# Heavy-lift cargo drone for line crews

**Who needs it**
- Crews who repair power lines on steep ground carry insulators and tools up by hand. Two crews are ready to fly. The first five aircraft must reach them within five months.

**What it is**
- A battery-powered coaxial multirotor drone, with rotors in pairs, one above the other. It folds to travel in a van.

**Targets**
- 60 aircraft a year
- Payload 50 kg, on the crews' 25 mm webbing sling, with at least 300 mm of clear height under the belly
- 20 minutes of hover with that payload
- Rotor axes on a 2,000 mm circle, to suit the crews' marked pads; spinning tips inside a 2,700 mm square
- Folded and standing on its feet: at most 1,100 x 1,100 x 1,000 mm high
- At most 45 kg without batteries, for two people to lift; no battery over 20 kg
- One person unfolds it and changes batteries without tools

**Safety and environment**
- Works in rain
- With one motor stopped at full load, it still lands under control
- If a battery fails at full load, it still hovers
- Nothing breaks in a 3 g landing at full take-off mass
- Someone on the ground can cut the rotors' power by hand, while the flight electronics stay alive

**Cost**
- At most €18,000 to build, batteries included
- At most €10,000 for tooling before the first delivery

**Who makes it**
- A small machining shop with two fitters. It can't mould or cut carbon fibre.

# The design

I start with the mass, because every load follows from it. My goal for the aircraft is 62 kg. The sum by groups doesn't get there: frame 9.0, landing gear and box 5.7, batteries 32, arms 15.6, rotors 5.6 and blades 2.1 make 70 kg. So I size everything for 70 + 50 = 120 kg, or 1,177 N. For gusts and climbs I allow 1.8 times the hover thrust.

How many arms? Three pairs would be cheapest, but each pair then carries 392 N. With one motor stopped its partner can't reach that, and no opposite arm can balance the loss. Six pairs sit only 1,000 mm apart on the circle, which limits the propellers, and they need twelve motors and six folds. Four pairs it is: 147 N a rotor in hover and 265 N at peak.

**A fold that lift keeps shut**

An arm could swing sideways on an upright pin. Lift would then work on the pin's play all through the flight, and a failed lock would let the arm swing away. I fold the arms down instead, on a level pin 32 mm below the arm's axis. Lift now presses two machined faces together above the pin, and the lock has little to do in the air.

The price is height. The pin is 455 mm from the centre and the pod's nose reaches 614 mm beyond it. With the pin 700 mm above the floor, the folded nose clears the ground by 86 mm. That puts the arms' axis at 732 mm.

At peak the pair lifts 530 N at 545 mm from the hinge, or 289 N m. The faces touch only from 42 mm above the pin, so the pin sees at most 289 / 0.042 = 6.9 kN. In double shear on 8 mm that is 69 MPa, but bending governs: 3.44 kN x 13 mm from lug to bush / 50 mm³ makes 890 MPa, and the spring washers add 130, against a yield of about 1,080. The pin must get thicker unless a finer sum, with fatigue, clears it.

The lock must hold the arm in a hard landing. I size it for 310 N m downward, eleven times the moment of the arm's weight. Less 22 N m of friction, over 64 mm, the hook pulls with 4.5 kN. A sprung lever drops its hook over a steel pin, whose 4 mm end must get thicker: 2.25 kN x 2.9 mm to the middle of its ear / 6.3 mm³ makes 1,040 MPa, past a yield of about 750. The hook's face is a 6 degree wedge, which takes up play and stays put. A ball-lock pin secures it. None of this needs a tool.

The arm's weight makes 28 N m at the hinge, so an arm let go would slam down. Conical spring washers press a stainless shoe on each bronze bush with 6.5 kN. At a friction coefficient of 0.25 and a mean radius of 6.8 mm, two faces give 22 N m. Raising the arm then takes (28 + 22) / 0.545 = 92 N at the pod.

The wires cross the open joint, and a fold draws out a quarter turn at 32 mm, or 50 mm. A slider in the arm's tube gives that length against a coil spring and takes it back as the arm rises.

**Propeller and motor**

The pad's square would allow propellers of almost 1,290 mm. A folded blade has to lie up along its arm, though. With 1,040 mm propellers the lower blades' tips stop 64 mm under the beam; a 1,270 mm one would strike it. So I buy 41 inch folding blades.

Hover needs an estimated 7.6 N m at 2,660 rpm and peak thrust 14 N m, against the motor's 9 rated and 15 peak. At 70 rpm per volt, 15 N m takes 110 A, and the controller gives 120 A. I buy stator and magnet ring, and turn the housings here. Two 6002 bearings stand 23 mm apart. A hub moment of 20 N m puts 870 N on each, well within their rating.

At 3,600 rpm a blade pulls with 0.13 kg x 0.21 m x 377² = 3.9 kN. A steel sleeve seated in hub and cover carries that, and the bolt only clamps.

In the pod, two ribbed 6061 cheeks join the block on the arm's tube to both motor seats. Screws in clearance holes would let a motor shift, so dowels locate the seats and carry the load: about 610 N on the worst one.

**Metal where carbon would be usual**

Moulded carbon beams and plates would be lighter. This shop can't make them, and buying them in would strain both the cost and the five months. Of carbon I buy only tubes, cut and drilled by their supplier, and blades. The two frame plates are 3 mm 6061, laser cut, 50 mm apart. The walls, hatches, avionics deck and battery box are routed phenolic laminate, and odd-shaped covers are printed PA12.

The root beams are hollow and change from a 66 x 50 box to a 45 mm round. Milling that from solid would waste metal and hardly reach the inside. I have them investment cast in A356-T6, with two tapered cores that draw out of the ends. At the neck, 530 N x 655 mm on 4,860 mm³ makes 71 MPa, against about 165 at yield; fatigue is still to be worked out. The beams and the formed ASA canopy are the only pieces of ours that need a mould. Hinge halves and lock levers are milled from 7075, because small sections carry high loads there.

**Thirty-two kilos that must come out**

One battery would weigh 32 kg and be a single point of failure. Two of 16 kg, 66.6 V and 65 Ah work in parallel. Each has its own plug and power module, rated 400 A. Hover takes 8 x 7.6 N m x 279 rad/s = 17 kW at the shafts, about 290 A from the batteries, so one side's plug and module can carry it.

The packs slide on acetal runners onto floating plugs. A finger presses the door's bolt down, the door tilts off, and a strap behind it opens by hand. The box stands on two milled rails clamped to the crossbars, and the sling lies in a rounded eye in each.

A latching stop button in the rear wall has one contact for each module's switch. It makes the parked aircraft safe. A hand would have to reach between the propellers to press it, so the radio can open the same circuits and stop running rotors from a distance. The electronics are fed ahead of those switches. Every arm wire pair has its own 100 A fuse.

**Building and servicing it**

The lower plate takes posts, bus plates and power modules; then come beams, walls and upper plate. The landing gear is built aside and bolted on through the beams. Each arm is built with its wires inside, pinned on, and connected through the upper plate's opening. Avionics, propellers, batteries and canopy follow. A propeller comes off whole with four screws, and a power module comes out downward on its hatch.

**Against the brief**

- Payload 50 kg: not shown yet. Peak thrust takes an estimated 14 of the motor's 15 N m, so it must be measured on a stand. At 1.8 g cargo and batteries bend a crossbar to 362 N x 110 mm / 614 mm³ = 65 MPa. Sling: met, 25 mm webbing in 44 mm eyes. Clear height: met, about 365 mm.
- Hover: 130 Ah x 0.85 / 290 A = 23 minutes against 20. To be tested, since the current is an estimate.
- Rotor circle 2,000 mm: met. Tips: met, inside 2,454 mm.
- Folded: met, about 1,000 mm square with the blades laid along the arms, and 846 mm high. Straps to hold the blades there in the van are still to be added.
- Mass without batteries: 38 kg by my sum, against 45; to be weighed. Battery of 16 kg: met. The 62 kg goal is missed by 8 kg, largely the price of aluminium and heavy motors; to reach it, plates, beams and motors must get lighter.
- Unfolding and battery change by one person without tools: met, with 92 N at a pod and 16 kg a pack.
- Rain: sealed power plugs, potted speed controllers and a gasket under the canopy; to be tested. The pod boards stand open to spray and must be coated first.
- One motor stopped: its partner gives 240 N, the opposite arm matches it, and the other four rotors give 174 N each. The lone motor then runs at 12.4 N m, above its rating, and draws 91 A through a plug made for 60, or 120 for a minute, so it must land at once. To be tested.
- One battery lost: to be tested. Plug and power module are rated 400 A against 290, but how long a single pack gives 290 A must be measured.
- 3 g landing: 883 N a leg bends the tube to 176 MPa below the crossbar; to be drop-tested.
- Ground stop: met, by radio while the rotors run and by the button once they stand.
- 60 a year: the processes suit it, but machine and fitting hours are still to be counted. First five in five months: to be shown; the cast beams must wait for their mould.
- Build cost and tooling: not costed. Aluminium plates, bought tubes, printed covers and moulds for only two pieces serve them.

Two smaller weak spots remain. Play at the dowels lets a motor rock by about 0.05 degrees; closer holes or bonded dowels must take that out before it wears. The compasses sit near heavy currents, so heading comes from two satellite antennas and the compasses only back it up.

design.py (build123d, millimetres) builds the pieces and their assembly, and ends with product, the parts list, where each made piece names the folder of its shop programs. Part 1 of 4:

FILE: design.py
"""Coaxial eight-rotor cargo drone: 2,000 mm wheelbase, 50 kg payload, four arms that fold down.

Arm frame: x along the arm, y across it, z up from its axis. The hinge and the pod have the same
directions, from the hinge's face and from the motors' axis. A lower drive is an upper one turned over.
"""

import math
from collections import defaultdict
from functools import cache

from build123d import *


# ---------------------------------------------------------------- main axes
WHEELBASE = 2000
MOTOR_R = WHEELBASE / 2
AXIS_Z = 732
HINGE_R = 455
ARM_ANGLES = (45, 135, 225, 315)
SIDE_ANGLES = (0, 90, 180, 270)
FOLD = 90
PEAK_THRUST = 265  # newtons a rotor, 1.8 times its share of 120 kg
TOP_RPM, RATED_TORQUE, PEAK_TORQUE = 3600, 9, 15  # loaded hover takes 2,660 rpm and 7.6 N m, peak thrust 14 N m
PARKED = 4

# ---------------------------------------------------------------- screws
PITCH = {3: 0.5, 4: 0.7, 5: 0.8, 6: 1, 8: 1.25}
CLEAR = {3: 3.4, 4: 4.5, 5: 5.5, 6: 6.6, 8: 9}
TAPPING_D, TAPPING_L, TAPPING_LONG, TAPPING_PILOT, TAPPING_CLEAR = 3.5, 9.5, 13, 2.8, 3.9
BLOCK_TAP, PINCH_TAP, SADDLE_TAP, RAIL_TAP, MODULE_TAP, DAMPER_TAP = 9, 11, 9, 7, 8, 6  # thread depths
LEAD_IN = 0.5
BOND = 0.2  # play on the diameter of a bonded tube
SLIP = 0.1  # play on the diameter of a clamped tube
SLIT = 2.5
DOG_HOLE = 4.2  # in one wall of a clamped tube, for the tip of an M4 screw

# ---------------------------------------------------------------- centre frame
SHEET = 3
FRAME_HALF, FRAME_GAP = 192, 50
FLOOR_Z, ROOF_Z = AXIS_Z - FRAME_GAP / 2, AXIS_Z + FRAME_GAP / 2
UNDER_Z, TOP_Z = FLOOR_Z - SHEET, ROOF_Z + SHEET
EAR_END, EAR_HALF, BLEND_R = 246, 35, 52.5
WALL_AT, WALL_L, WALL_TABS = 187, 160, (-45, 45)
TAB_L, TAB_PLAY, RELIEF_R = 24, 0.3, 1.6
WING_INSET, WING_T, WING_END = 3.5, 2.5, 228
PEG_D, PEG_POST, PEG_ANGLES = 4, 6.5, (24, 52)
STANDOFF_D, STANDOFF_TAP = 8, 12
OUTER_POST, BETWEEN = (172, 55), 22.5
ACCESS_D, HARNESS_SLOT, HARNESS_SLOT_R, TERMINAL_SLOT = 132, (48, 18), 103, (50, 22)
DROP_HOLE_D, DROP_AT = 24, (112, -44)  # its grommet passes a JST XA plug of six poles
GROMMET_WALL, GROMMET_LIP, GROMMET_BEAD = 2, 1.5, 0.6
HATCH_POST, HATCH_RIM, HATCH_WINDOW, DRAIN_AT = (92, 46), 7, (74, 78), 163

# ---------------------------------------------------------------- root beam
BEAM_START, BEAM_NECK, BEAM_W, BEAM_CORNER, BEAM_DRAFT = 138, 345, 66, 6, 1
BEAM_WALL_END, BEAM_WALL, BEAM_WALL_NECK = 3, 3.5, 4
BOLT_ROWS, BOLT_HALF = (153, 199, 235), 23
SLEEVE_D, SLEEVE_BORE, SLEEVE_EDGE = 8, 5.3, 0.3
TUBE_D, TUBE_BORE = 45, 40

# ---------------------------------------------------------------- hinge and lock
HALF_L, SOCKET_FLOOR, HINGE_D, HINGE_W, CABLE_BORE = 75, 15, 52, 50, 36
PIN_Z, PIN_D, LUG_R, KNUCKLE_R, KNUCKLE_W = -32, 8, 9.5, 9, 24
LUG_RELIEF, LUG_CHAMFER, SMALL_R, KNUCKLE_FLAT = -20, 2, 2.1, 3
BUSH_D, BUSH_FLANGE_D, BUSH_FLANGE, BUSH_L, END_PLAY = 10, 18, 1, 11, 0.1
SHOE_D, SHOE_FLANGE, SHOE_PROUD = 11, 2, 0.5
DISC_D, DISC_BORE, DISC_T, DISC_FREE, DISC_FITTED, DISC_LAND = 18, 8.4, 2, 2.6, 2.4, 0.8  # DIN 6796 for M8, 6.5 kN as fitted
FACE_FROM, FACE_RELIEF = 10, 0.5  # the halves bear on each other only far from the pin
PIN_HEAD_D, PIN_HEAD, PIN_KEY, PIN_THREAD_L, RUNNING = 13, 5.5, 4, 11, 0.04
PIN_L, PIN_RELIEF_D, PIN_RELIEF = 55, 4.6, 1.5
ROOT_BLOCK_L, ROOT_KEEL_END, ROOT_SCREW_X = 20, -55, -45
KEEL_W, KEEL_LOW, KEEL_BLEND, KEEL_SLIT_FROM, KEEL_SCREWS, KEEL_SCREW_Z = 16, -37.5, 6.5, 22, (36, 63), -33
ARM_DOG_X = 46
LINER_BORE, LINER_L, LINER_LIP_R, LINER_FLANGE_D, LINER_FLANGE = 26, 14.5, 3, 37.4, 1.5
GRIP_BORE, GRIP_MOUTH, GRIP_L, GRIP_TAIL_D, GRIP_TAIL, GRIP_SLIT, GRIP_LIP = 18, 26, 14, 21, 12, 3, 1
ANCHOR_SEAT_D, ANCHOR_SEAT, ANCHOR_FLANGE, ANCHOR_SCREW_X, ANCHOR_SCREW_L = 38, 1.5, 1, -8, 10
SLIDER_D, SLIDER_SPIGOT, TIE, TIE_HEAD = 38.6, 4, (4.8, 1.3), (4.5, 6, 7.5)
LOOM_SPRING_D, LOOM_SPRING_WIRE, LOOM_SPRING_L, LOOM_SPRING_FREE = 34, 2, 110, 180  # 21 N with the arm up, 37 N folded
LOOM_SPRING_X = SOCKET_FLOOR + LINER_FLANGE
SLIDER_X, LOOM_DRAW = LOOM_SPRING_X + LOOM_SPRING_L, math.radians(FOLD) * -PIN_Z
EARS_W, EARS_TOP, EARS_END, EARS_CORNER, LEVER_W, LEVER_PLAY = 24, 39, 37, 6, 12, 0.4
CATCH_X, PIVOT_X, LOCK_Z, DOWEL_D, PIVOT_BORE, PRESS = -11, 29, 32, 6, 6.03, 0.02
CATCH_D, CATCH_THROW, CATCH_JOURNAL, CATCH_SHANK_HOLE = 6, 0.6, 7.5, 4.03  # an eccentric, which sets the lock by 0.6 each way
CATCH_OUT, CATCH_SHANK, CATCH_THREAD_L, CATCH_SLOT = 3, 13, 8, 1.5
LEVER_NOSE, LEVER_END, LEVER_TOP, LEVER_HUB_R, LEVER_OPEN = -21, 80, 43.5, 5.5, 11
THUMB_UNDER, TOOTH_Z, TOOTH_TIP, HOOK_ROOF, HEEL, TOE = 38, 27.5, 1, 36.5, (3, 8), (70, 74)
HOOK_WEDGE, HEEL_GAP = 6, 0.7  # the spring drives the self-locking wedge down until the joint has no play, and follows its wear
SAFETY_X, SAFETY_Z, SAFETY_D, SAFETY_L, SAFETY_HEAD = 14, 33, 5, 31, (9, 12)
SAFETY_HOLE, SAFETY_EYE = 5.1, 6  # in the ears, and in the lever, which needs room for its wedge
SPRING_X, SPRING_D, SPRING_WIRE, SPRING_FREE, SPRING_SEAT_D, SPRING_SEAT = 58, 7, 0.7, 20, 7.5, 1.5
SPRING_L = THUMB_UNDER - HINGE_D / 2 + 2 * SPRING_SEAT

# ---------------------------------------------------------------- pod
POD_TOP, POD_INNER_W, POD_BACK, POD_FRONT = 51, 62, -56, 42
BLOCK_FRONT, BLOCK_H, TUBE_END, BLOCK_MOUTH = -6, 52, -10, 39
BLOCK_SCREWS, BLOCK_SCREW_Z = (-49, -13), 19
PINCH_SCREWS, PINCH_Y, DOG_X = (-38, -24), 26.7, -31
SEAT_BACK, SEAT_DECK, SEAT_LEG, SEAT_LOW, SEAT_HOLE_D = -34, 6, 7, 31, 35
SEAT_SCREWS, SEAT_SCREW_Z = (-5, 19), 37
SEAT_NOTCH, MOTOR_LEAD_X = (8, 24), 39  # the way down for the motor's leads
VENT_X, VENT_D, VENT_Z, NOSE_SCREW_X = 8, 8, 18.5, 33
CHEEK_SLOT_AT, CHEEK_SLOT = (-26, 34), (20, 7)
CHEEK_RIB_X, CHEEK_RIB, CHEEK_RIB_H = -8, (88, 14), 2
POD_DOWEL_D, POD_DOWEL_L, POD_DOWEL_HOLE, BLOCK_DOWEL_DEPTH = 4, 8, 4.02, 7
SEAT_DOWELS, BLOCK_DOWELS, BLOCK_DOWEL_Z = (-15, 35), (-50, -12), -11  # on each side of the block both lie on one side of its slit
NOSE_TIP, NOSE_CHIN, NOSE_END_W, NOSE_END_H, NOSE_ROOM, NOSE_WALL = 69, 64, 46, 96, 62, 2.5
TONGUE_BACK, TONGUE_H, TONGUE_T = 26, 52, 10.5
LENS, LENS_Z, LENS_X, LENS_T, LENS_WINDOW = (34, 12), 34.5, 64.5, 3, (28, 7)
POD_BOARD, POD_BOARD_X, POD_BOARD_HOLES, BOARD_T = (36, 84), 52, 14, 1.6
POD_CAN_AT = (9, 24)

# ---------------------------------------------------------------- speed controllers
ESC_BACK, ESC_FRONT, ESC_LID_T, ESC_ROOF_Z, ESC_WALL = -170, -57, 1.5, 44, 2
FINS, FIN_T, FIN_PITCH, FIN_TOP, HUMP_TOP, HUMP_BACK, HUMP_BLEND = 8, 2, 9.5, 52, 57, -112, 11
ESC_W = (FINS - 1) * FIN_PITCH + FIN_T
ESC_BASE_Z = BLOCK_H / 2 + ESC_LID_T
SADDLES, SADDLE_T, SADDLE_WAIST, SADDLE_SCALLOP_R, ESC_SCREW_Y = (-150, -78), 8, 26.5, 12, 3 * FIN_PITCH
ESC_SEAM_Z, ESC_SEAM_W, ESC_SEAM = 35, 2.5, 0.6
ESC_BOSS_R, ESC_MODULE, ESC_GLAND_L, ESC_GLAND_W, ESC_GLAND_PLAY = 4.5, (104, 46), 13, 54, 0.4
ESC_GLAND_H = ESC_ROOF_Z - ESC_WALL - ESC_BASE_Z
PHASE_PLUG, PHASE_PLUG_NOSE, PHASE_SOCKET_L, BULLET_D, BULLET_L, BULLET_PITCH = (20, 32, 13), (14, 29, 10), 26, 6, 11, 9.5
PHASE_LATCH_W, PHASE_LATCH_T, PHASE_LATCH_GAP, PHASE_BARB, PHASE_BARB_L = 10, 1.5, 1, 0.8, 4
PHASE_MOUTH = (ESC_FRONT - ESC_GLAND_L + PHASE_SOCKET_L, 0, ESC_BASE_Z + ESC_GLAND_H / 2)
BUNDLE_R, HARNESS_Z, COIL_FROM, COIL_R, COIL_PITCH, COIL_STEPS, COIL_LEAD_OUT = 5.6, 9, 178, 13, 88, 24, 8  # where the wires lie in the arm, eight steps a turn
WIRE_Z, PHASE_Y, POWER_Y, CAN_Y, POD_WIRE_YS, POD_TURN_X = 36, 6.2, 15.5, 21.2, (14, -6), 26
GLAND_WIRE_Y, GLAND_CAN_Z = 20, 30.5  # beside the phase plug
POWER_D, PHASE_D, CAN_D, SIGNAL_D, HARNESS_D, MAIN_D = 6.5, 4.5, 3.5, 4, 5, 12.5

# ---------------------------------------------------------------- motor, heights from the arm's axis
FOOT_AT, FOOT_D, FOOT_Z, FOOT_TAP = 19, 13, 50, 11
BASE_D, BASE_Z, BASE_TOP = 112, 58, 64
CARRIER_D, CARRIER_STEP_D, CARRIER_TOP = 60, 64, 94
BEARING_BORE, BEARING_D, BEARING_W, BEARING_RING_D, BEARING_STEP_D = 15, 32, 9, 20.4, 28  # 6002
FIXED_SEAT_D, FLOATING_SEAT_D, JOURNAL_D = BEARING_D - 0.01, BEARING_D + 0.01, BEARING_BORE + 0.005  # M6, H6 and k5
FIXED_Z, BEARING_FLOAT = 62, 1  # the bearing next to the pod takes the thrust, the other slides in its seat
CIRCLIP_D, CIRCLIP_T, CIRCLIP_W, CIRCLIP_GROOVE = 33.7, 1.2, 3.2, 1.3  # DIN 472 for a 32 bore
COOLING_D, COOLING_R, COOLING_ANGLE = 9, 23, 15
WINDOWS, WINDOW_R, WINDOW_W, WINDOW_ARC = 6, 43.5, 19, 28
STATOR_D, STATOR_Z, STATOR_H, STATOR_YOKE_D, SLOTS, END_TURNS = 100, 68, 24, 69, 36, 3
RING_D, RING_BORE, RING_Z, RING_TOP = 114, 108, 66, 94
MAGNETS, MAGNET, AIR_GAP = 42, (3.5, 6, 24), 0.6
CAP_D, CAP_RIM_TOP, CAP_TOP, CAP_CROWN_D = 116, 100, 103, 100
CAP_SPIGOT_Z, CAP_SPIGOT_BORE, CAP_WEB_Z, CAP_HUB_D, CAP_HUB_Z, CAP_WINDOW = 92, 103, 99, 54, 95.5, (38, 18, 26)
CAP_NUT_ROOM = 17  # for the blade bolts' nuts
SHAFT_HEAD_D, SHAFT_HEAD, SHAFT_TAP, SHAFT_HOLLOW_D, SHAFT_HOLLOW, RETAINER_T = 20, 3, 12, 10, 24, 4
SHAFT_END, SPACER_BORE, SPACER_L = FIXED_Z + 0.3, 15.25, CARRIER_TOP - FIXED_Z - 2 * BEARING_W  # the retainer clamps both inner rings and the cap

# ---------------------------------------------------------------- propeller, 41 x 13 inch
PROP_R, BLADE_PIN_X = 520, 30
HUB_T, HUB_R, HUB_END_R, POST_D, POST_H, COVER_T = 9, 26, 16, 22, 9, 5
HUB_SCREWS, HUB_SINK_D, HUB_SINK, COVER_WAIST = (13, 15), 8, 4.4, 21
SHANK_W, SHANK_T, SHANK_L, SHANK_DRAFT = 30, 10.5, 36, 1
PAD_D, PAD_T, PAD_FITTED, SLIDER_T, BLADE_SLEEVE_D, BLADE_EYE, BLADE_BOLT_HOLE = 28, 1.5, 1.2, 0.5, 10, 10.2, 6.2
SEAT_SPIGOT, COVER_SPIGOT, NUT_SINK_D, NUT_SINK = 3, 2.5, 16, 2
HUB_TOP = CAP_TOP + HUB_T
HUB_GAP = SHANK_T + 2 * (PAD_FITTED + SLIDER_T)
BLADE_FOLD = 180 - math.degrees(math.asin((SHANK_W + POST_D) / 2 / BLADE_PIN_X))
# radius, width ahead of and behind the pin's line, thickness, blade angle
BLADE_ROWS = (
    (48, 11, 11, 9, 0), (67, 14, 14, 9.5, 0), (80, 20, 23, 8, 4), (104, 29, 42, 6.5, 12), (135, 32, 52, 4.8, 15.5),
    (180, 31, 47, 4.5, 14), (240, 28, 42, 4.4, 11.5), (310, 25, 36, 4.2, 9.5), (380, 21, 30, 3.8, 8),
    (440, 17, 25, 3.4, 7), (485, 12, 20, 3, 6.5), (508, 6, 16, 2.5, 6), (PROP_R, -2, 12, 2, 6),
)
CAMBER = 0.06  # as a share of the chord
TIP_CURL, TIP_CURL_L = 7, 45  # toward the pod

# ---------------------------------------------------------------- landing gear
LEG_D, LEG_BORE, SPLAY = 25, 22, 20
LEG_AT = (BOLT_ROWS[0] + BOLT_ROWS[1]) / 2 / math.sqrt(2)
FITTING_D, CLAMP_LUG_W, CLAMP_LUG_END, CLAMP_SCREW_Y, CLAMP_BLEND = 32, 16, 25.5, 21, 5.5
FLANGE_T, FLANGE_EAR_R, SOCKET_NECK, SOCKET_L, LEG_TOP = 9, 9, 24, 58, 11
SOCKET_SCREWS, SOCKET_SLIT_FROM = (-36, -51), 27
BAR_Z, TEE_DOWN, TEE_UP, TEE_SHOULDER, TEE_REACH, TEE_FLOOR, TEE_BOLT_X = 385, 25, 40, 36, 65, 20, 52
TEE_UNDER, TEE_OVER, TEE_LAND = -15.5, 19.5, 10
TEE_SCREWS, TEE_DOG, SOCKET_DOG = (-12, 27), 7, -19
SKID_HALF, FOOT_SLEEVE_D, FOOT_SLEEVE_L = 290, 50, 120
SKID_Z = FOOT_SLEEVE_D / 2
SKID_NECK, SKID_SOCKET_TOP, SKID_FLOOR, SKID_SCREWS, SKID_SLIT_FROM = 20, 62, 15, (38, 54), 26
PLUG_HEAD_D, PLUG_HEAD, PLUG_L, PLUG_BORE = 28, 3, 15, 18
TAN, COS = math.tan(math.radians(SPLAY)), math.cos(math.radians(SPLAY))
TEE_X = LEG_AT + (UNDER_Z - BAR_Z) * TAN
SKID_X = LEG_AT + (UNDER_Z - SKID_Z) * TAN
LEG_L = (UNDER_Z - SKID_Z) / COS - LEG_TOP - SKID_FLOOR

# ---------------------------------------------------------------- battery box and cargo rails
RAIL_X, RAIL_T, RAIL_H, RAIL_HALF, RAIL_PINCH = 131, 8, 32, 156, 146
RAIL_SCREWS, SLING_EYE, RAIL_WINDOW, RAIL_WINDOW_AT = (-98, -36, 36, 98), (44, 14), (40, 14), 67
SLING_EDGE_R, HOOK_SCREW_Y, HOOK_TAP = 3, 36, 10
BOX_W, BOX_L, BOX_H, BOX_RIM = 302, 450, 167, 4
BOX_FLOOR_Z = BAR_Z + RAIL_H / 2 + SHEET
BOX_ROOF_Z = BOX_FLOOR_Z + BOX_H
BOX_END = BOX_L / 2 - SHEET
DOOR_TABS, BACK_TABS, SIDE_TABS = (-85, 0, 85), (-130, 0, 130), (-165, -65, 65, 165)
PATTERN_Z, SLOT_XS, SLOT_NEAR, SLOT_FAR, SLOT_LEAN, SHORT_SLOT_FAR = 87, (19, 57, 95), 19, 60, 25, 32
UPPER_SLOT_W, LOWER_SLOT_WS, TRIANGLE = 19, (18, 15, 12), (36, 68, 19)
DOOR_SCREW_X, DOOR_SCREW_ZS = 32, (133, 158)
DOOR_SWING, DOOR_PLAY, DOOR_SLOT_W = 9, 0.5, 3.6
DOOR_BLOCK, DOOR_BLOCK_Z, DOOR_NOTCH_W = (76, 11, 40), 126, 16
LATCH_T, LATCH_W, LATCH_WINGS, LATCH_PLAY, LATCH_TRAVEL, LATCH_RAMP = 8, 33, 55, 0.2, 5, 30
LATCH_LOW, LATCH_LEDGE, LATCH_WING_Z, LATCH_SHOULDER, LATCH_TOP = 134, 138, 153, 160, BOX_H + 4
LATCH_WINDOW, LATCH_SPRING_X = (18, 27), 22
BOX_VENT, BOX_VENT_X, BOX_VENT_YS = (50, 34), 81, (-160, -110, -60, 0, 60, 110, 160)
SIDE_SLOT_XS = (19, 57, 95, 133)
RUNNER_W, RUNNER_T, RUNNER_TOE, RUNNER_RAMP, RUNNER_STOP = 10, 7.2, 1, 20, (10, 14)  # a pack has 0.6 of headroom, well inside its plug's float
RUNNER_FRONT, RUNNER_XS, RUNNER_SCREWS = DOOR_PLAY - BOX_END, (-117, -45, 45, 117), (-190, -10, 170)
GUIDE_W, GUIDE_H, GUIDE_TIP, GUIDE_TAPER, GUIDE_FRONT, GUIDE_SCREWS = 8, 12, 5, 4, -197, (-180, -10, 170)
BOX_POST_Y, STRAP_W, STRAP_T, BUCKLE = -203, 20, 1.5, (34, 8, 24)
FLOOR_PAD, BUFFER, BUFFER_Z = (60, 12, 4), (60, 14, 15), 86
PACK, PACK_X, PACK_FRONT, PACK_Z = (142, 405, 152), 76, -210, BOX_FLOOR_Z + RUNNER_T
PACK_BACK = PACK_FRONT + PACK[1]
HANDLE_RECESS, HANDLE_Z, HANDLE_D = (110, 38, 56), 118, 14
PLUG_BODY, PLUG_NOSE, PLUG_NOSE_Z, PLUG_PLAY = (48, 26.5, 44), (40, 15, 22), 141, 0.5  # heights from the box's floor
PLUG_Z, PLUG_SCREWS, PLUG_TERMINAL_Y = 127, (18, 159), -15

# ---------------------------------------------------------------- canopy
CANOPY_H, CANOPY_KNEE, CANOPY_KNEE_R, CANOPY_CROWN, CANOPY_CROWN_R = 83, (180, 39), 110, 151, 18
CANOPY_T = 2.1  # what forming leaves of a 3 mm sheet
CANOPY_CORNER, CANOPY_DRAFT, CANOPY_EDGE_R, CANOPY_SCREW_Z = 192, 3, 6, 10
GASKET_W, GASKET_T, GASKET_FITTED = 7, 5, 3.4
CANOPY_Z = TOP_Z + GASKET_FITTED
CANOPY_LEAN = math.degrees(math.atan2(FRAME_HALF - CANOPY_KNEE[0], CANOPY_KNEE[1]))
BRACKET_W, BRACKET_FOOT, BRACKET_H = 14, 3, 21

# ---------------------------------------------------------------- power and avionics
BUS_T, MINUS_Z, PLUS_Z = 3, 719, 731
MINUS_D, MINUS_BORE, PLUS_FLATS, BUS_GAP = 134, 70, 60, 2
MAIN_TERMINAL, MAIN_BAR_W, MAIN_BAR_JOG, MAIN_TAP = (112, 14), 20, (62, 90), 12
FUSE_X, FUSE_Y, FUSE_PITCH, FUSE_BLADE, FUSE_BODY = 24, 7.5, 30, (41, 12, 1), (16, 12, 8)  # MIDI size; in the arm frame
TERMINAL_X, MINUS_TERMINAL_Y = FUSE_X + FUSE_PITCH, 24
TRAY_D, TRAY_T, PILLAR_D, RIB_SCREW_RS, RIB_PILOT = 140, 2, 12, (43, 59), 8
INSERT_D, INSERT_L, INSERT_FLANGE_D, INSERT_FLANGE = 6.75, 8, 10, 1  # the body; its knurls, 7.1 across, melt into the wall
INSERT_HOLE_D, INSERT_HOLE = 6.7, 9.5  # 0.4 under the knurls, and deeper than the insert, for the melt
BUS_COVER_T = 2
ARM_LUG = (11, 1.5, 8, 8, 26)  # palm width and thickness, barrel width and height, reach
MAIN_LUG, MAIN_LUG_HOLE, MAIN_Y, LUG_TAP = (17, 4, 14, 14, 42), 8.4, 14.5, 10
SHROUD_BACK, SHROUD_H, SHROUD_WALL, SHROUD_RIB, SHROUD_GRIP, SHROUD_PLAY = 12, 17.5, 1.5, 10, 9, 0.5
MODULE, MODULE_X, MODULE_SCREWS, MODULE_LEDGE, MODULE_BOSS, MODULE_INPUT_Z = (72, 76, 44), 136, (22, 32), 24, (16, 50, 30), -17
STOP_D, STOP_BACK, STOP_HEAD_D, STOP_OUT = 22, 34, 32, 22
HUB_BOARD, HUB_POST_R, HUB_POST_D, HUB_POST_L, HUB_PLUG_H = 150, 75, 7.1, 10, 3
HUB_PORT_Y, WIDE_PORT_Y, STOP_PORT_YS = 14, -10, (-8, -18)
HUB_BOARD_Z = ROOF_Z + HUB_POST_L
DAMPER_R, DAMPER_D, DAMPER_H, DECK_CORNER_R = 92, 14, 24, 8
DECK_Z = TOP_Z + DAMPER_H
PILOT, PILOT_CUBE = (44.3, 94.5, 17.3), (38.4, 38.4, 22)
GNSS_D, GNSS_H, GNSS_AT = 44, 46, 155  # fore and aft, between the arms' looms and away from both power modules
RADIO, RADIO_AT, AERIAL_D, AERIAL_H = (44, 64, 20), 152, 8, 48

ON, HANGING = (Align.CENTER, Align.CENTER, Align.MIN), (Align.CENTER, Align.CENTER, Align.MAX)
BOTH = (1, -1)
LEANING = Rot(0, -SPLAY, 0)  # turns z to run up a right-hand leg


# ================================================================ helpers
def polar(r, angle):
    return r * math.cos(math.radians(angle)), r * math.sin(math.radians(angle))


def turned(point, angle):
    return tuple(Vector(*point).rotate(Axis.Z, angle))[:2]


def facing(point, way):
    """A place whose z points out of the work."""
    return Location(Plane(point, z_dir=way))


def bore(d, depth, lead_in=0):
    """A flat-bottomed hole down from each current location."""
    Cylinder(d / 2, depth, align=HANGING, mode=Mode.SUBTRACT)
    if lead_in:
        Cone(d / 2, d / 2 + lead_in, lead_in, align=HANGING, mode=Mode.SUBTRACT)


def core_depth(m, depth):
    return depth + 3 * PITCH[m]


def tapped(m, depth):
    """A blind thread with its deeper core hole."""
    bore(m, depth)
    bore(m - PITCH[m], core_depth(m, depth))


def reamed(d, depth):
    """A blind fitting hole with its deeper pilot."""
    bore(d, depth)
    bore(round(d - 0.2, 1), depth + 1)


def corners_near(shape, points):
    return [shape.vertices().sort_by_distance((*p, 0))[0] for p in points]


def tangent_from(point, r):
    """Where a line from a point in the first quadrant touches a circle about the origin, on its lower side."""
    return polar(r, math.degrees(math.atan2(point[1], point[0]) - math.acos(r / math.hypot(*point))))


def revolved(profile):
    """A turned piece from its half section of (radius, z)."""
    with BuildPart() as part:
        with BuildSketch(Plane.XZ):
            Polygon(*profile, align=None)
        revolve(axis=Axis.Z)
    return part.part


def tube(d, inside, length):
    with BuildPart() as part:
        with BuildSketch():
            Circle(d / 2)
            Circle(inside / 2, mode=Mode.SUBTRACT)
        extrude(amount=length)
    return part.part


def sheet_from(sketch, thickness=SHEET):
    with BuildPart() as part:
        extrude(sketch, amount=thickness, dir=(0, 0, 1))
    return part.part


def slot_between(a, b, width, mode=Mode.SUBTRACT):
    with Locations(((a[0] + b[0]) / 2, (a[1] + b[1]) / 2)):
        SlotCenterToCenter(math.dist(a, b), width, rotation=math.degrees(math.atan2(b[1] - a[1], b[0] - a[0])), mode=mode)


def tab_slot(rotation):
    SlotCenterToCenter(TAB_L + TAB_PLAY, SHEET + TAB_PLAY, rotation=rotation, mode=Mode.SUBTRACT)


def tabbed(length, height, below, above):
    """An upright panel's outline, standing on y = 0, with relieved tabs."""
    with BuildSketch() as panel:
        Rectangle(length, height, align=(Align.CENTER, Align.MIN))
        for y, out, tabs in ((0, -1, below), (height, 1, above)):
            with Locations(*[(x, y + out * SHEET / 2) for x in tabs]):
                Rectangle(TAB_L, SHEET)
            with Locations(*[(x + s * (TAB_L / 2 + RELIEF_R), y) for x in tabs for s in BOTH]):
                Circle(RELIEF_R, mode=Mode.SUBTRACT)
    return panel.sketch


# ================================================================ centre frame
BLEND_CENTRE = (EAR_END, EAR_HALF + BLEND_R)
PEGS = [Vector(BLEND_CENTRE) - Vector(polar(BLEND_R + WING_INSET + PEG_POST / 2, a)) for a in PEG_ANGLES]
OUTER_POSTS = [turned((OUTER_POST[0], s * OUTER_POST[1]), a) for a in SIDE_ANGLES for s in BOTH]
HATCH_POSTS = [turned((HATCH_POST[0], s * HATCH_POST[1]), a) for a in SIDE_ANGLES for s in BOTH]
HUB_POSTS = [polar(HUB_POST_R, a + BETWEEN) for a in SIDE_ANGLES]
DROP_HOLES = [turned(DROP_AT, a) for a in SIDE_ANGLES[:3]]
DAMPERS = [polar(DAMPER_R, a - BETWEEN) for a in SIDE_ANGLES]
RIB_SCREWS = [polar(RIB_SCREW_RS[1], a) for a in SIDE_ANGLES]
MINUS_SCREWS = [polar(RIB_SCREW_RS[0], a) for a in SIDE_ANGLES[1::2]]
FUSE_INPUTS, FUSE_OUTPUTS, MINUS_TERMINALS = ([turned((x, s * y), a) for a in ARM_ANGLES for s in BOTH] for x, y in ((FUSE_X, FUSE_Y), (TERMINAL_X, FUSE_Y), (TERMINAL_X, MINUS_TERMINAL_Y)))
MODULE_HOLES = [(a * MODULE_SCREWS[0], b * MODULE_SCREWS[1]) for a in BOTH for b in BOTH]


def frame_outline():
    """What both plates share: four ears, the beams' bolts, the walls' slots and the standoffs."""
    with BuildSketch() as plate:
        Rectangle(2 * FRAME_HALF, 2 * FRAME_HALF)
        for angle in ARM_ANGLES[:2]:
            Rectangle(2 * EAR_END, 2 * (EAR_HALF + 40), rotation=angle)
        Rectangle(2 * EAR_END, 2 * EAR_END, rotation=45, mode=Mode.INTERSECT)
        with PolarLocations(0, 4, ARM_ANGLES[0]):
            with Locations(*[(BLEND_CENTRE[0], s * BLEND_CENTRE[1]) for s in BOTH]):
                Circle(BLEND_R, mode=Mode.SUBTRACT)
            with Locations(*[(x, s * BOLT_HALF) for x in BOLT_ROWS for s in BOTH]):
                Circle(SLEEVE_BORE / 2, mode=Mode.SUBTRACT)
            with Locations(*[(p.X, s * p.Y) for p in PEGS for s in BOTH]):
                Circle(CLEAR[4] / 2, mode=Mode.SUBTRACT)
        with PolarLocations(WALL_AT, 4):
            with Locations(*[(0, y) for y in WALL_TABS]):
                tab_slot(90)
        with Locations(*OUTER_POSTS, *HATCH_POSTS):
            Circle(CLEAR[4] / 2, mode=Mode.SUBTRACT)
    return plate.sketch


@cache
def make_lower_plate():
    with BuildSketch() as plate:
        add(frame_outline())
        with Locations(*RIB_SCREWS):
            Circle(TAPPING_CLEAR / 2, mode=Mode.SUBTRACT)
        with PolarLocations(MODULE_X, 4):
            RectangleRounded(*HATCH_WINDOW, 5, mode=Mode.SUBTRACT)
    return sheet_from(plate.sketch)


def hatch_outline():
    """Under a window of the lower plate, on four standoffs"""
    with BuildSketch() as hatch:
        with Locations(((HATCH_POST[0] + OUTER_POST[0]) / 2, 0)):
            RectangleRounded(OUTER_POST[0] - HATCH_POST[0] + 2 * HATCH_RIM, 2 * (OUTER_POST[1] + HATCH_RIM), HATCH_RIM)
        with Locations(*OUTER_POSTS[:2], *HATCH_POSTS[:2]):
            Circle(CLEAR[4] / 2, mode=Mode.SUBTRACT)
    return hatch.sketch


@cache
def make_plain_hatch():
    with BuildSketch() as hatch:
        add(hatch_outline())
        with Locations((DRAIN_AT, 0)):
            Circle(CLEAR[4] / 2, mode=Mode.SUBTRACT)
    return sheet_from(hatch.sketch)


@cache
def make_module_hatch():
    with BuildSketch() as hatch:
        add(hatch_outline())
        with Locations((MODULE_X - MODULE_BOSS[0] / 2, 0)):
            RectangleRounded(MODULE_BOSS[0] + 1, MODULE_BOSS[1] + 1, 2, mode=Mode.SUBTRACT)
        with Locations(*[(MODULE_X + x, y) for x, y in MODULE_HOLES]):
            Circle(CLEAR[4] / 2, mode=Mode.SUBTRACT)
    return sheet_from(hatch.sketch)


@cache
def make_upper_plate():
    with BuildSketch() as plate:
        add(frame_outline())
        Circle(ACCESS_D / 2, mode=Mode.SUBTRACT)
        with PolarLocations(HARNESS_SLOT_R, 4, ARM_ANGLES[0]):
            SlotOverall(*HARNESS_SLOT, mode=Mode.SUBTRACT)
        with PolarLocations(MAIN_TERMINAL[0], 2):
            SlotOverall(*TERMINAL_SLOT, rotation=90, mode=Mode.SUBTRACT)
        with Locations(*DROP_HOLES):
            Circle(DROP_HOLE_D / 2, mode=Mode.SUBTRACT)
        with Locations(*HUB_POSTS):
            Circle(HUB_POST_D / 2, mode=Mode.SUBTRACT)
        with Locations(*DAMPERS):
            Circle(CLEAR[4] / 2, mode=Mode.SUBTRACT)
    return sheet_from(plate.sketch)


@cache
def make_side_wall():
    return sheet_from(tabbed(WALL_L, FRAME_GAP, WALL_TABS, WALL_TABS))


@cache
def make_rear_wall():
    with BuildSketch() as wall:
        add(tabbed(WALL_L, FRAME_GAP, WALL_TABS, WALL_TABS))
        with Locations((0, FRAME_GAP / 2)):
            Circle(STOP_D / 2 + 0.15, mode=Mode.SUBTRACT)  # IEC 60947 22.3 mm panel hole
    return sheet_from(wall.sketch)


@cache
def make_corner_wing():
    """Closes the frame's hollow corner between a wall and a beam; in the arm frame."""
    with BuildPart() as wing:
        with BuildSketch():
            with Locations(BLEND_CENTRE):
                Circle(BLEND_R + WING_INSET + WING_T)
                Circle(BLEND_R + WING_INSET, mode=Mode.SUBTRACT)
            with Locations((WING_END, (BEAM_W + TAB_PLAY) / 2)):
                Rectangle(BLEND_R, BLEND_R, align=(Align.MAX, Align.MIN), mode=Mode.INTERSECT)
            with Locations(polar((WALL_L + TAB_PLAY) / 2, -45)):
                Rectangle(FRAME_HALF, 4 * FRAME_HALF, rotation=-45, align=(Align.MIN, Align.CENTER), mode=Mode.INTERSECT)
        extrude(amount=FRAME_GAP / 2, both=True)
        with Locations(*PEGS):
            Cylinder(PEG_POST / 2 - 0.2, FRAME_GAP)
            Cylinder(PEG_D / 2, FRAME_GAP + 2 * SHEET - 1)
    return wing.part


def post_of(length):
    with BuildPart() as post:
        Cylinder(STANDOFF_D / 2, length, align=ON)
        chamfer(post.edges().filter_by(GeomType.CIRCLE), LEAD_IN)
        with Locations(Pos(0, 0, length), Rot(180, 0, 0)):
            tapped(4, STANDOFF_TAP)
    return post.part


@cache
def make_standoff():
    return post_of(FRAME_GAP)


def beam_section(x, width, height, corner=None):
    """Across the beam at x: a rounded box with draft from its parting, or without a corner a circle in as many edges."""
    at = lambda y, z: Vector(x, y, z)
    edges = []
    for sy, sz in ((1, 1), (-1, 1), (-1, -1), (1, -1)):
        if corner:
            lean = (height / 2 - corner) * math.tan(math.radians(BEAM_DRAFT))
            y, z = width / 2 - lean - corner, height / 2 - corner
            side, start, middle, end = (at(sy * a, sz * b) for a, b in ((width / 2, 0), (y + corner, z), (y + polar(corner, 45)[0], z + polar(corner, 45)[1]), (y, z + corner)))
            edges += [Edge.make_line(side, start), Edge.make_three_point_arc(start, middle, end)]
            if sy > 0:
                edges.append(Edge.make_line(end, at(-end.Y, end.Z)))
        else:
            for first, last in ((0, 30), (30, 60), (60, 120))[: 3 if sy > 0 else 2]:
                edges.append(Edge.make_three_point_arc(*(at(sy * a, sz * b) for a, b in (polar(width / 2, t) for t in (first, (first + last) / 2, last)))))
    return Face(Wire(edges))


BEAM_END = HINGE_R - SOCKET_FLOOR


@cache
def beam_outside():
    boxes = [beam_section(x, BEAM_W, FRAME_GAP, BEAM_CORNER) for x in (BEAM_START, EAR_END)]
    rounds = [beam_section(x, TUBE_D, TUBE_D) for x in (BEAM_NECK, BEAM_END)]
    with BuildPart() as beam:
        loft(boxes + rounds, ruled=True)
    return beam.part


@cache
def beam_cores():
    """The hollow, in the two tapers that are drawn out of its ends."""
    box = lambda x, wall: beam_section(x, BEAM_W - 2 * wall, FRAME_GAP - 2 * wall, BEAM_CORNER / 2)
    round_ = lambda x, wall: beam_section(x, TUBE_D - 2 * wall, TUBE_D - 2 * wall)
    with BuildPart() as inboard:
        loft([box(BEAM_START, BEAM_WALL_END), box(EAR_END, BEAM_WALL), round_(BEAM_NECK, BEAM_WALL_NECK)], ruled=True)
    with BuildPart() as outboard:
        with Locations(facing((BEAM_NECK, 0, 0), (1, 0, 0))):
            Cone(TUBE_D / 2 - BEAM_WALL_NECK, TUBE_D / 2 - BEAM_WALL, BEAM_END - BEAM_NECK, align=ON)
    return inboard.part, outboard.part


@cache
def make_root_beam():
    outside, cores = beam_outside(), beam_cores()
    with BuildPart() as beam:
        add(outside)
        for core in cores:
            add(core, mode=Mode.SUBTRACT)
        with Locations(*[(x, s * BOLT_HALF, FRAME_GAP / 2) for x in BOLT_ROWS for s in BOTH]):
            bore(SLEEVE_D + BOND, FRAME_GAP)
        with Locations(facing((HINGE_R + ROOT_SCREW_X, TUBE_D / 2, 0), (0, 1, 0))):
            bore(5, TUBE_D)
    return beam.part


@cache
def make_beam_sleeve():
    with BuildPart() as sleeve:
        Cylinder(SLEEVE_D / 2, FRAME_GAP, align=ON)
        chamfer(sleeve.edges().filter_by(GeomType.CIRCLE), SLEEVE_EDGE)
        Hole(SLEEVE_BORE / 2)
    return sleeve.part


@cache
def make_tapped_sleeve():
    with BuildPart() as sleeve:
        Cylinder(SLEEVE_D / 2, FRAME_GAP, align=ON)
        chamfer(sleeve.edges().filter_by(GeomType.CIRCLE), SLEEVE_EDGE)
        with Locations(Pos(0, 0, FRAME_GAP), Rot(180, 0, 0)):
            tapped(5, STANDOFF_TAP)
    return sleeve.part


# ================================================================ hinge and lock
HINGE_LOW = PIN_Z - LUG_R


def hinge_section(rib, keel=False):
    """A socket with flat sides; with rib, the land that carries the lock, and with keel the rib below."""
    with BuildSketch() as section:
        Circle(HINGE_D / 2)
        if rib:
            y, z = tangent_from((EARS_W / 2, HINGE_D / 2), HINGE_D / 2)
            Polygon((y, z), (EARS_W / 2, HINGE_D / 2), (-EARS_W / 2, HINGE_D / 2), (-y, z), align=None)
        Rectangle(HINGE_W, 2 * HINGE_D, mode=Mode.INTERSECT)
        if keel:
            Rectangle(KEEL_W, -KEEL_LOW, align=(Align.CENTER, Align.MAX))
            fillet(corners_near(section, [(s * KEEL_W / 2, 1 - HINGE_D / 2) for s in BOTH]), KEEL_BLEND)
    return section.sketch


def lock_ears(start, end, rounded):
    """The block on the land, blended into it, with its first (0) or last (-1) top edge rounded."""
    y, z = tangent_from((EARS_W / 2, HINGE_D / 2), HINGE_D / 2)
    side = [(y, z), (EARS_W / 2, HINGE_D / 2), (EARS_W / 2, EARS_TOP)]
    with BuildPart() as ears:
        with BuildSketch(Plane.YZ.offset(start)) as section:
            Polygon(*side, *[(-y, z) for y, z in side[::-1]], align=None)
            fillet(corners_near(section, [(s * EARS_W / 2, HINGE_D / 2) for s in BOTH]), KEEL_BLEND)
        extrude(amount=end - start)
        fillet(ears.edges().filter_by(Axis.Y).group_by(Axis.Z)[-1].sort_by(Axis.X)[rounded], EARS_CORNER)
    return ears.part


def lever_slot(start, end):
    with Locations(((start + end) / 2, 0, HINGE_D / 2)):
        Box(end - start, LEVER_W + LEVER_PLAY, HINGE_D, align=ON, mode=Mode.SUBTRACT)


SHOE_Y, CATCH_Z, EAR_T = KNUCKLE_W / 2 + BUSH_FLANGE, LOCK_Z + CATCH_THROW, (EARS_W - LEVER_W - LEVER_PLAY) / 2
NOTCH_W = 2 * (SHOE_Y + SHOE_FLANGE + END_PLAY)


@cache
def make_root_hinge():
    plain, keeled, ribbed, ears = hinge_section(False), hinge_section(False, True), hinge_section(True), lock_ears(-ROOT_BLOCK_L, 0, 0)
    with BuildPart() as half:
        extrude(Plane.YZ.offset(-HALF_L) * plain, amount=HALF_L + ROOT_KEEL_END, dir=(1, 0, 0))
        extrude(Plane.YZ.offset(ROOT_KEEL_END) * keeled, amount=-ROOT_KEEL_END - ROOT_BLOCK_L, dir=(1, 0, 0))
        extrude(Plane.YZ.offset(-ROOT_BLOCK_L) * ribbed, amount=ROOT_BLOCK_L, dir=(1, 0, 0))
        with Locations((0, 0, FACE_FROM)):
            Box(2 * FACE_RELIEF, HINGE_D, HINGE_D, align=HANGING, mode=Mode.SUBTRACT)
        with BuildSketch(Plane.XZ) as lug:
            with Locations((-ROOT_BLOCK_L, HINGE_LOW)):
                Rectangle(ROOT_BLOCK_L - FACE_RELIEF, -HINGE_LOW, align=Align.MIN)
                Rectangle(ROOT_BLOCK_L, LUG_R, align=Align.MIN)
            with Locations((0, PIN_Z)):
                Circle(LUG_R)
            fillet(corners_near(lug, [(-FACE_RELIEF, PIN_Z + LUG_R)]), SMALL_R)
            chamfer(corners_near(lug, [(-ROOT_BLOCK_L, HINGE_LOW)]), LUG_CHAMFER)
        extrude(amount=HINGE_W / 2, both=True)
        add(ears)
        with BuildSketch(Plane.YZ.offset(-LUG_R)):
            with Locations((0, LUG_RELIEF)):
                RectangleRounded(NOTCH_W, HINGE_D, SMALL_R, align=(Align.CENTER, Align.MAX))
        extrude(amount=2 * LUG_R, mode=Mode.SUBTRACT)  # its back keys the friction shoes, and is the stop for the folded arm
        lever_slot(-ROOT_BLOCK_L, 0)
        with Locations(facing((CATCH_X, EARS_W / 2, CATCH_Z), (0, 1, 0))):
            bore(CATCH_JOURNAL, EARS_W / 2)
            bore(CATCH_SHANK_HOLE, EARS_W)
        with Locations(facing((-HALF_L, 0, 0), (-1, 0, 0))):
            bore(TUBE_D + BOND, HALF_L - SOCKET_FLOOR, LEAD_IN)
            bore(CABLE_BORE, HALF_L)
        with Locations(facing((0, HINGE_W / 2, PIN_Z), (0, 1, 0))):
            bore(SHOE_D, HINGE_W)
        with Locations(facing((0, 0, 0), (1, 0, 0))):
            bore(ANCHOR_SEAT_D, ANCHOR_SEAT)
        with Locations(facing((ANCHOR_SCREW_X, HINGE_W / 2, 0), (0, 1, 0))):
            bore(5, HINGE_W / 2)
        with Locations(facing((ROOT_SCREW_X, HINGE_W / 2, 0), (0, 1, 0))):
            bore(SLEEVE_BORE, HINGE_W)
    return half.part


def pinch_screw(half_width):
    """Across a slit: clear on the head's side, tapped on the other."""
    bore(4, 2 * half_width + 1)
    bore(CLEAR[4], half_width)


@cache
def make_arm_hinge():
    ribbed, keeled, ears = hinge_section(True), hinge_section(True, True), lock_ears(0, EARS_END, -1)
    with BuildPart() as half:
        extrude(Plane.YZ.offset(SOCKET_FLOOR) * keeled, amount=HALF_L - SOCKET_FLOOR, dir=(1, 0, 0))
        with BuildSketch(Plane.YZ):
            add(ribbed)
            with Locations((0, LUG_RELIEF)):
                Rectangle(HINGE_D, HINGE_D, align=(Align.CENTER, Align.MAX), mode=Mode.SUBTRACT)
        extrude(amount=SOCKET_FLOOR)
        with BuildSketch(Plane.XZ) as knuckle:
            y, z = tangent_from((KNUCKLE_FLAT, LUG_R), KNUCKLE_R)
            touch = polar(KNUCKLE_R, -2 * math.degrees(math.atan2(LUG_R, KNUCKLE_FLAT)) + math.degrees(math.atan2(z, y)))
            Polygon((0, LUG_RELIEF), (0, PIN_Z), (touch[0], PIN_Z + touch[1]), (KNUCKLE_FLAT, HINGE_LOW), (SOCKET_FLOOR, HINGE_LOW), (SOCKET_FLOOR, LUG_RELIEF), align=None)
            with Locations((0, PIN_Z)):
                Circle(KNUCKLE_R)
            fillet(corners_near(knuckle, [(0, PIN_Z + KNUCKLE_R)]), SMALL_R)
        extrude(amount=KNUCKLE_W / 2, both=True)
        add(ears)
        lever_slot(0, EARS_END)
        with Locations(facing((PIVOT_X, EARS_W / 2, LOCK_Z), (0, 1, 0))):
            bore(DOWEL_D - PRESS, EARS_W)
        with Locations(facing((HALF_L, 0, 0), (1, 0, 0))):
            bore(TUBE_D + SLIP, HALF_L - SOCKET_FLOOR, LEAD_IN)
            bore(CABLE_BORE, HALF_L)
        with BuildSketch(Plane.XY.offset(HINGE_LOW)):
            with Locations((KEEL_SLIT_FROM, 0)):
                SlotOverall(HALF_L, SLIT, align=(Align.MIN, Align.CENTER))
        extrude(amount=-HINGE_LOW, mode=Mode.SUBTRACT)
        with Locations(*[facing((x, KEEL_W / 2, KEEL_SCREW_Z), (0, 1, 0)) for x in KEEL_SCREWS]):
            pinch_screw(KEEL_W / 2)
        with Locations(facing((0, KNUCKLE_W / 2, PIN_Z), (0, 1, 0))):
            bore(BUSH_D, KNUCKLE_W)
        with Locations(facing((SAFETY_X, EARS_W / 2, SAFETY_Z), (0, 1, 0))):
            bore(SAFETY_HOLE, EARS_W)
        with Locations((ARM_DOG_X, 0, HINGE_D / 2)):
            bore(4, HINGE_D / 2)
        with Locations((SPRING_X, 0, HINGE_D / 2)):
            bore(SPRING_SEAT_D, SPRING_SEAT)
    return half.part


@cache
def make_loom_liner():
    """Lines the cable way of the arm's hinge half, with round lips for the loom to slide over; its flange seats the loom's spring"""
    inner, outer = LINER_BORE / 2, (CABLE_BORE - BOND) / 2
    with BuildPart() as liner:
        with BuildSketch(Plane.XZ) as section:
            Polygon((inner, -LINER_FLANGE), (LINER_FLANGE_D / 2, -LINER_FLANGE), (LINER_FLANGE_D / 2, 0), (outer, 0), (outer, LINER_L), (inner, LINER_L), align=None)
            fillet(corners_near(section, [(inner, LINER_L)]), LINER_LIP_R)
            fillet(corners_near(section, [(inner, -LINER_FLANGE)]), GRIP_LIP)
        revolve(axis=Axis.Z)
    return liner.part

def loom_grip(outside):
    """From its mouth along z: a funnel for the loom to bend in, then a slit tail that a cable tie draws tight on it."""
    inner, tail, end = GRIP_BORE / 2, GRIP_TAIL_D / 2, GRIP_L + GRIP_TAIL
    mouth = (GRIP_MOUTH / 2, outside[0][1])
    with BuildPart() as grip:
        with BuildSketch(Plane.XZ) as section:
            Polygon(mouth, *outside, (tail, GRIP_L), (tail, end - GRIP_LIP), (tail + GRIP_LIP, end - GRIP_LIP), (tail + GRIP_LIP, end), (inner, end), (inner, GRIP_L), align=None)
            fillet(corners_near(section, [(inner, GRIP_L)]), GRIP_BORE)
            fillet(corners_near(section, [mouth, (inner, end)]), GRIP_LIP)
        revolve(axis=Axis.Z)
        with Locations((0, 0, GRIP_L)):
            with PolarLocations(0, 2, angular_range=180):
                Box(CABLE_BORE, GRIP_SLIT, GRIP_TAIL, align=ON, mode=Mode.SUBTRACT)
    return grip.part


ANCHOR_X = ANCHOR_FLANGE - ANCHOR_SEAT


@cache
def make_loom_anchor():
    """Holds the loom fast in the fixed hinge half, so that no pull reaches lugs or plugs; a set screw's tip stands in its side"""
    flange, r = ANCHOR_SEAT_D / 2 - BOND, CABLE_BORE / 2 - BOND
    grip = loom_grip([(flange, 0), (flange, ANCHOR_FLANGE), (r, ANCHOR_FLANGE), (r, GRIP_L - LEAD_IN), (r - LEAD_IN, GRIP_L)])
    with BuildPart() as anchor:
        add(grip)
        with Locations(facing((0, HINGE_W / 2, ANCHOR_X - ANCHOR_SCREW_X), (0, 1, 0))):
            bore(SLEEVE_BORE, ANCHOR_SCREW_L + BOND)
    return anchor.part


@cache
def make_loom_slider():
    """Tied on the loom, it runs in the arm's tube. Its spring keeps the loom taut across the open joint, clear of the faces, and draws it back as the arm is raised"""
    spigot, r = LOOM_SPRING_D / 2 - LOOM_SPRING_WIRE - BOND, SLIDER_D / 2
    return loom_grip([(spigot, -SLIDER_SPIGOT), (spigot, 0), (r - LEAD_IN, 0), (r, LEAD_IN), (r, GRIP_L - LEAD_IN), (r - LEAD_IN, GRIP_L)])


@cache
def make_loom_spring():
    return tube(LOOM_SPRING_D, LOOM_SPRING_D - 2 * LOOM_SPRING_WIRE, LOOM_SPRING_L)


@cache
def make_loom_tie():
    width, thickness = TIE
    with BuildPart() as tie:
        Cylinder(GRIP_TAIL_D / 2 + thickness, width)
        with Locations((GRIP_TAIL_D / 2, 0, 0)):
            Box(*TIE_HEAD, align=(Align.MIN, Align.CENTER, Align.CENTER))
        Hole(GRIP_TAIL_D / 2)
    return tie.part


BUSH_BORE, BUSH_R = PIN_D + 0.03, (BUSH_D - RUNNING) / 2  # bonded, which leaves the knuckle unstressed and keeps bronze and aluminium apart
BUSH_PROFILE = [(BUSH_D / 2 - 0.3, -BUSH_L), (BUSH_R, 0.8 - BUSH_L), (BUSH_R, 0), (BUSH_FLANGE_D / 2, 0), (BUSH_FLANGE_D / 2, BUSH_FLANGE)]


@cache
def make_hinge_bush():
    return revolved([(BUSH_BORE / 2, -BUSH_L), *BUSH_PROFILE, (BUSH_BORE / 2, BUSH_FLANGE)])


SHOE_R, SHOE_L = (SHOE_D - RUNNING) / 2, HINGE_W / 2 + SHOE_PROUD - SHOE_Y
SHOE_PROFILE = [(SHOE_R - SLEEVE_EDGE, SHOE_L), (SHOE_R, SHOE_L - SLEEVE_EDGE), (SHOE_R, SHOE_FLANGE)]


@cache
def make_friction_shoe():
    """Slides in a lug, and its square back keeps it from turning. The pin's disc springs clamp both bushes' flanges between two shoes, past the lugs:
    the nut is set to 22 N m of friction, against 28 N m of the arm's weight, so a dropped arm comes to rest short of its stop and a folded one doesn't swing"""
    with BuildPart() as shoe:
        with BuildSketch(Plane.XZ):
            Polygon((0, SHOE_FLANGE), (0, SHOE_L), *SHOE_PROFILE, align=None)
        revolve(axis=Axis.Z)
        with BuildSketch() as flange:
            Circle(BUSH_FLANGE_D / 2)
            Rectangle(LUG_R - END_PLAY, BUSH_FLANGE_D, align=(Align.MAX, Align.CENTER))
            fillet(flange.vertices().group_by(Axis.X)[0], 1)
        extrude(amount=SHOE_FLANGE)
        Hole(PIN_D / 2)
    return shoe.part


@cache
def make_disc_spring():
    """As fitted; its bore's edge stands on z = 0."""
    inner, outer = DISC_BORE / 2, DISC_D / 2
    return revolved([(inner, 0), (inner + DISC_LAND, 0), (outer, DISC_FITTED - DISC_T), (outer, DISC_FITTED), (outer - DISC_LAND, DISC_FITTED), (inner, DISC_T)])


PIN_R, PIN_END = (PIN_D - RUNNING) / 2, -PIN_L - PIN_THREAD_L
PIN_PROFILE = [(2.3, PIN_END), (3, PIN_END + 0.7), (3, -PIN_L), (PIN_R - 0.3, -PIN_L), (PIN_R, 0.3 - PIN_L), (PIN_R, 0), (PIN_HEAD_D / 2, 0), (PIN_HEAD_D / 2, PIN_HEAD - LEAD_IN), (PIN_HEAD_D / 2 - LEAD_IN, PIN_HEAD)]


@cache
def make_hinge_pin():
    """ISO 7379 shoulder screw, 8 x 55 with an M6 end. The shoulder ends inside the far shoe, so the nut loads the springs."""
    with BuildPart() as pin:
        with BuildSketch(Plane.XZ):
            Polygon((0, PIN_END), *PIN_PROFILE, (0, PIN_HEAD), align=None)
            with Locations((PIN_RELIEF_D / 2, -PIN_L)):
                Rectangle(PIN_D, PIN_RELIEF, align=(Align.MIN, Align.MAX), mode=Mode.SUBTRACT)
        revolve(axis=Axis.Z)
        with BuildSketch(Plane.XY.offset(PIN_HEAD)):
            RegularPolygon(PIN_KEY / 2, 6, major_radius=False)
        extrude(amount=-0.6 * PIN_HEAD, mode=Mode.SUBTRACT)
    return pin.part


@cache
def make_lock_lever():
    """Flat, as it lies in the hinge frame's x and z: a wedge hook with a ramp, a heel to rest on when the arm is folded, the pivot, a thumb pad and a toe that limits the stroke."""
    swing, wedge, heel_z = math.radians(LEVER_OPEN), math.radians(HOOK_WEDGE), HINGE_D / 2 + HEEL_GAP
    hook = lambda z: (CATCH_X - CATCH_D / 2 / math.cos(wedge) + (z - LOCK_Z) * math.tan(wedge), z)
    toe_z = LOCK_Z + (HINGE_D / 2 - LOCK_Z + (TOE[1] - PIVOT_X) * math.sin(swing)) / math.cos(swing)
    with BuildPart() as lever:
        with BuildSketch() as side:
            Polygon((LEVER_NOSE, LEVER_TOP), (LEVER_NOSE, HOOK_ROOF), (hook(TOOTH_Z)[0] - TOOTH_TIP, TOOTH_Z), hook(TOOTH_Z), hook(HOOK_ROOF), (CATCH_X + 3, HOOK_ROOF),
                    (HEEL[0], heel_z), (HEEL[1], heel_z), (PIVOT_X + 1, LOCK_Z - LEVER_HUB_R), (PIVOT_X + 20, THUMB_UNDER),
                    (TOE[0], THUMB_UNDER), (TOE[0], toe_z), (TOE[1], toe_z), (LEVER_END, THUMB_UNDER), (LEVER_END, LEVER_TOP), align=None)
            fillet(corners_near(side, [(LEVER_NOSE, LEVER_TOP), (LEVER_END, LEVER_TOP), hook(HOOK_ROOF), (CATCH_X + 3, HOOK_ROOF), (PIVOT_X + 20, THUMB_UNDER), (TOE[0], THUMB_UNDER)]), SMALL_R)
            with Locations((PIVOT_X, LOCK_Z)):
                Circle(PIVOT_BORE / 2, mode=Mode.SUBTRACT)
            with Locations((SAFETY_X, SAFETY_Z)):
                Circle(SAFETY_EYE / 2, mode=Mode.SUBTRACT)
        extrude(amount=LEVER_W / 2, both=True, dir=(0, 0, 1))
        with Locations(facing((SPRING_X, THUMB_UNDER, 0), (0, -1, 0))):
            bore(SPRING_SEAT_D, SPRING_SEAT)
    return lever.part


CATCH_R, CATCH_L, CATCH_TOP = (CATCH_JOURNAL - RUNNING) / 2, LEVER_W + LEVER_PLAY + END_PLAY, EARS_W - EAR_T + CATCH_OUT
CATCH_TIP = [(2 - PITCH[4], -CATCH_SHANK), (2, PITCH[4] - CATCH_SHANK), (2, 0)]


@cache
def make_catch_pin():
    """From its shoulder, which an M4 locknut draws against one ear. With the arm raised it is turned by its slot until the hook is tight and the safety pin enters, and again after wear"""
    with BuildPart() as pin:
        with BuildSketch(Plane.XZ):
            Polygon((0, -CATCH_SHANK), *CATCH_TIP, (0, 0), align=None)
            Polygon((0, CATCH_L), (CATCH_R, CATCH_L), (CATCH_R, CATCH_TOP - LEAD_IN), (CATCH_R - LEAD_IN, CATCH_TOP), (0, CATCH_TOP), align=None)
        revolve(axis=Axis.Z)
        with Locations((0, -CATCH_THROW, 0)):
            Cylinder(CATCH_D / 2, CATCH_L, align=ON)
        with Locations((0, 0, CATCH_TOP)):
            Box(CATCH_SLOT, CATCH_JOURNAL, CATCH_SLOT, align=HANGING, mode=Mode.SUBTRACT)
    return pin.part


@cache
def make_safety_pin():
    """Through both ears and the shut lever. Its button draws in two balls behind the far ear; they and its lanyard are left off"""
    r, head, top = (SAFETY_D - RUNNING) / 2, SAFETY_HEAD[0] / 2, SAFETY_HEAD[1]
    return revolved([(0, -SAFETY_L), (r - 0.8, -SAFETY_L), (r, 1.5 - SAFETY_L), (r, 0), (head, 0), (head, 2), (head - 1.5, 4), (head - 1.5, top - 4), (head, top - 2), (head, top), (2, top), (2, top + 2), (0, top + 2)])


@cache
def make_lock_spring():
    return tube(SPRING_D, SPRING_D - 2 * SPRING_WIRE, SPRING_L)


@cache
def make_arm_tube():
    """In the arm frame."""
    with BuildPart() as arm:
        with BuildSketch(Plane.YZ.offset(HINGE_R + SOCKET_FLOOR)):
            Circle(TUBE_D / 2)
            Circle(TUBE_BORE / 2, mode=Mode.SUBTRACT)
        extrude(amount=MOTOR_R + TUBE_END - HINGE_R - SOCKET_FLOOR)
        with Locations((HINGE_R + ARM_DOG_X, 0, TUBE_D / 2)):
            bore(DOG_HOLE, TUBE_D / 2)
        with Locations(facing((MOTOR_R + DOG_X, -TUBE_D / 2, 0), (0, -1, 0))):
            bore(SLEEVE_BORE, TUBE_D / 2)
    return arm.part


# ================================================================ pod
@cache
def make_pod_block():
    with BuildPart() as block:
        with BuildSketch(Plane.YZ.offset(POD_BACK)):
            Rectangle(POD_INNER_W, BLOCK_H)
            Rectangle(POD_INNER_W, SLIT, align=(Align.MIN, Align.CENTER), mode=Mode.SUBTRACT)
        extrude(amount=BLOCK_FRONT - POD_BACK)
        with Locations(facing((POD_BACK, 0, 0), (-1, 0, 0))):
            bore(TUBE_D + SLIP, TUBE_END - POD_BACK, LEAD_IN)
            bore(BLOCK_MOUTH, BLOCK_FRONT - POD_BACK)
        with Locations(*[facing((x, a * POD_INNER_W / 2, b * BLOCK_SCREW_Z), (0, a, 0)) for x in BLOCK_SCREWS for a in BOTH for b in BOTH]):
            tapped(4, BLOCK_TAP)
        with Locations(*[(x, PINCH_Y, BLOCK_H / 2) for x in PINCH_SCREWS]):
            bore(CLEAR[4], BLOCK_H / 2)
            tapped(4, BLOCK_H / 2 + PINCH_TAP)
        with Locations(facing((DOG_X, -POD_INNER_W / 2, 0), (0, -1, 0))):
            bore(5, POD_INNER_W / 2)
        with Locations(*[facing((x, s * POD_INNER_W / 2, s * BLOCK_DOWEL_Z), (0, s, 0)) for x in BLOCK_DOWELS for s in BOTH]):
            reamed(POD_DOWEL_D - PRESS, BLOCK_DOWEL_DEPTH)
    return block.part


FEET = [(a * FOOT_AT, b * FOOT_AT) for a in BOTH for b in BOTH]
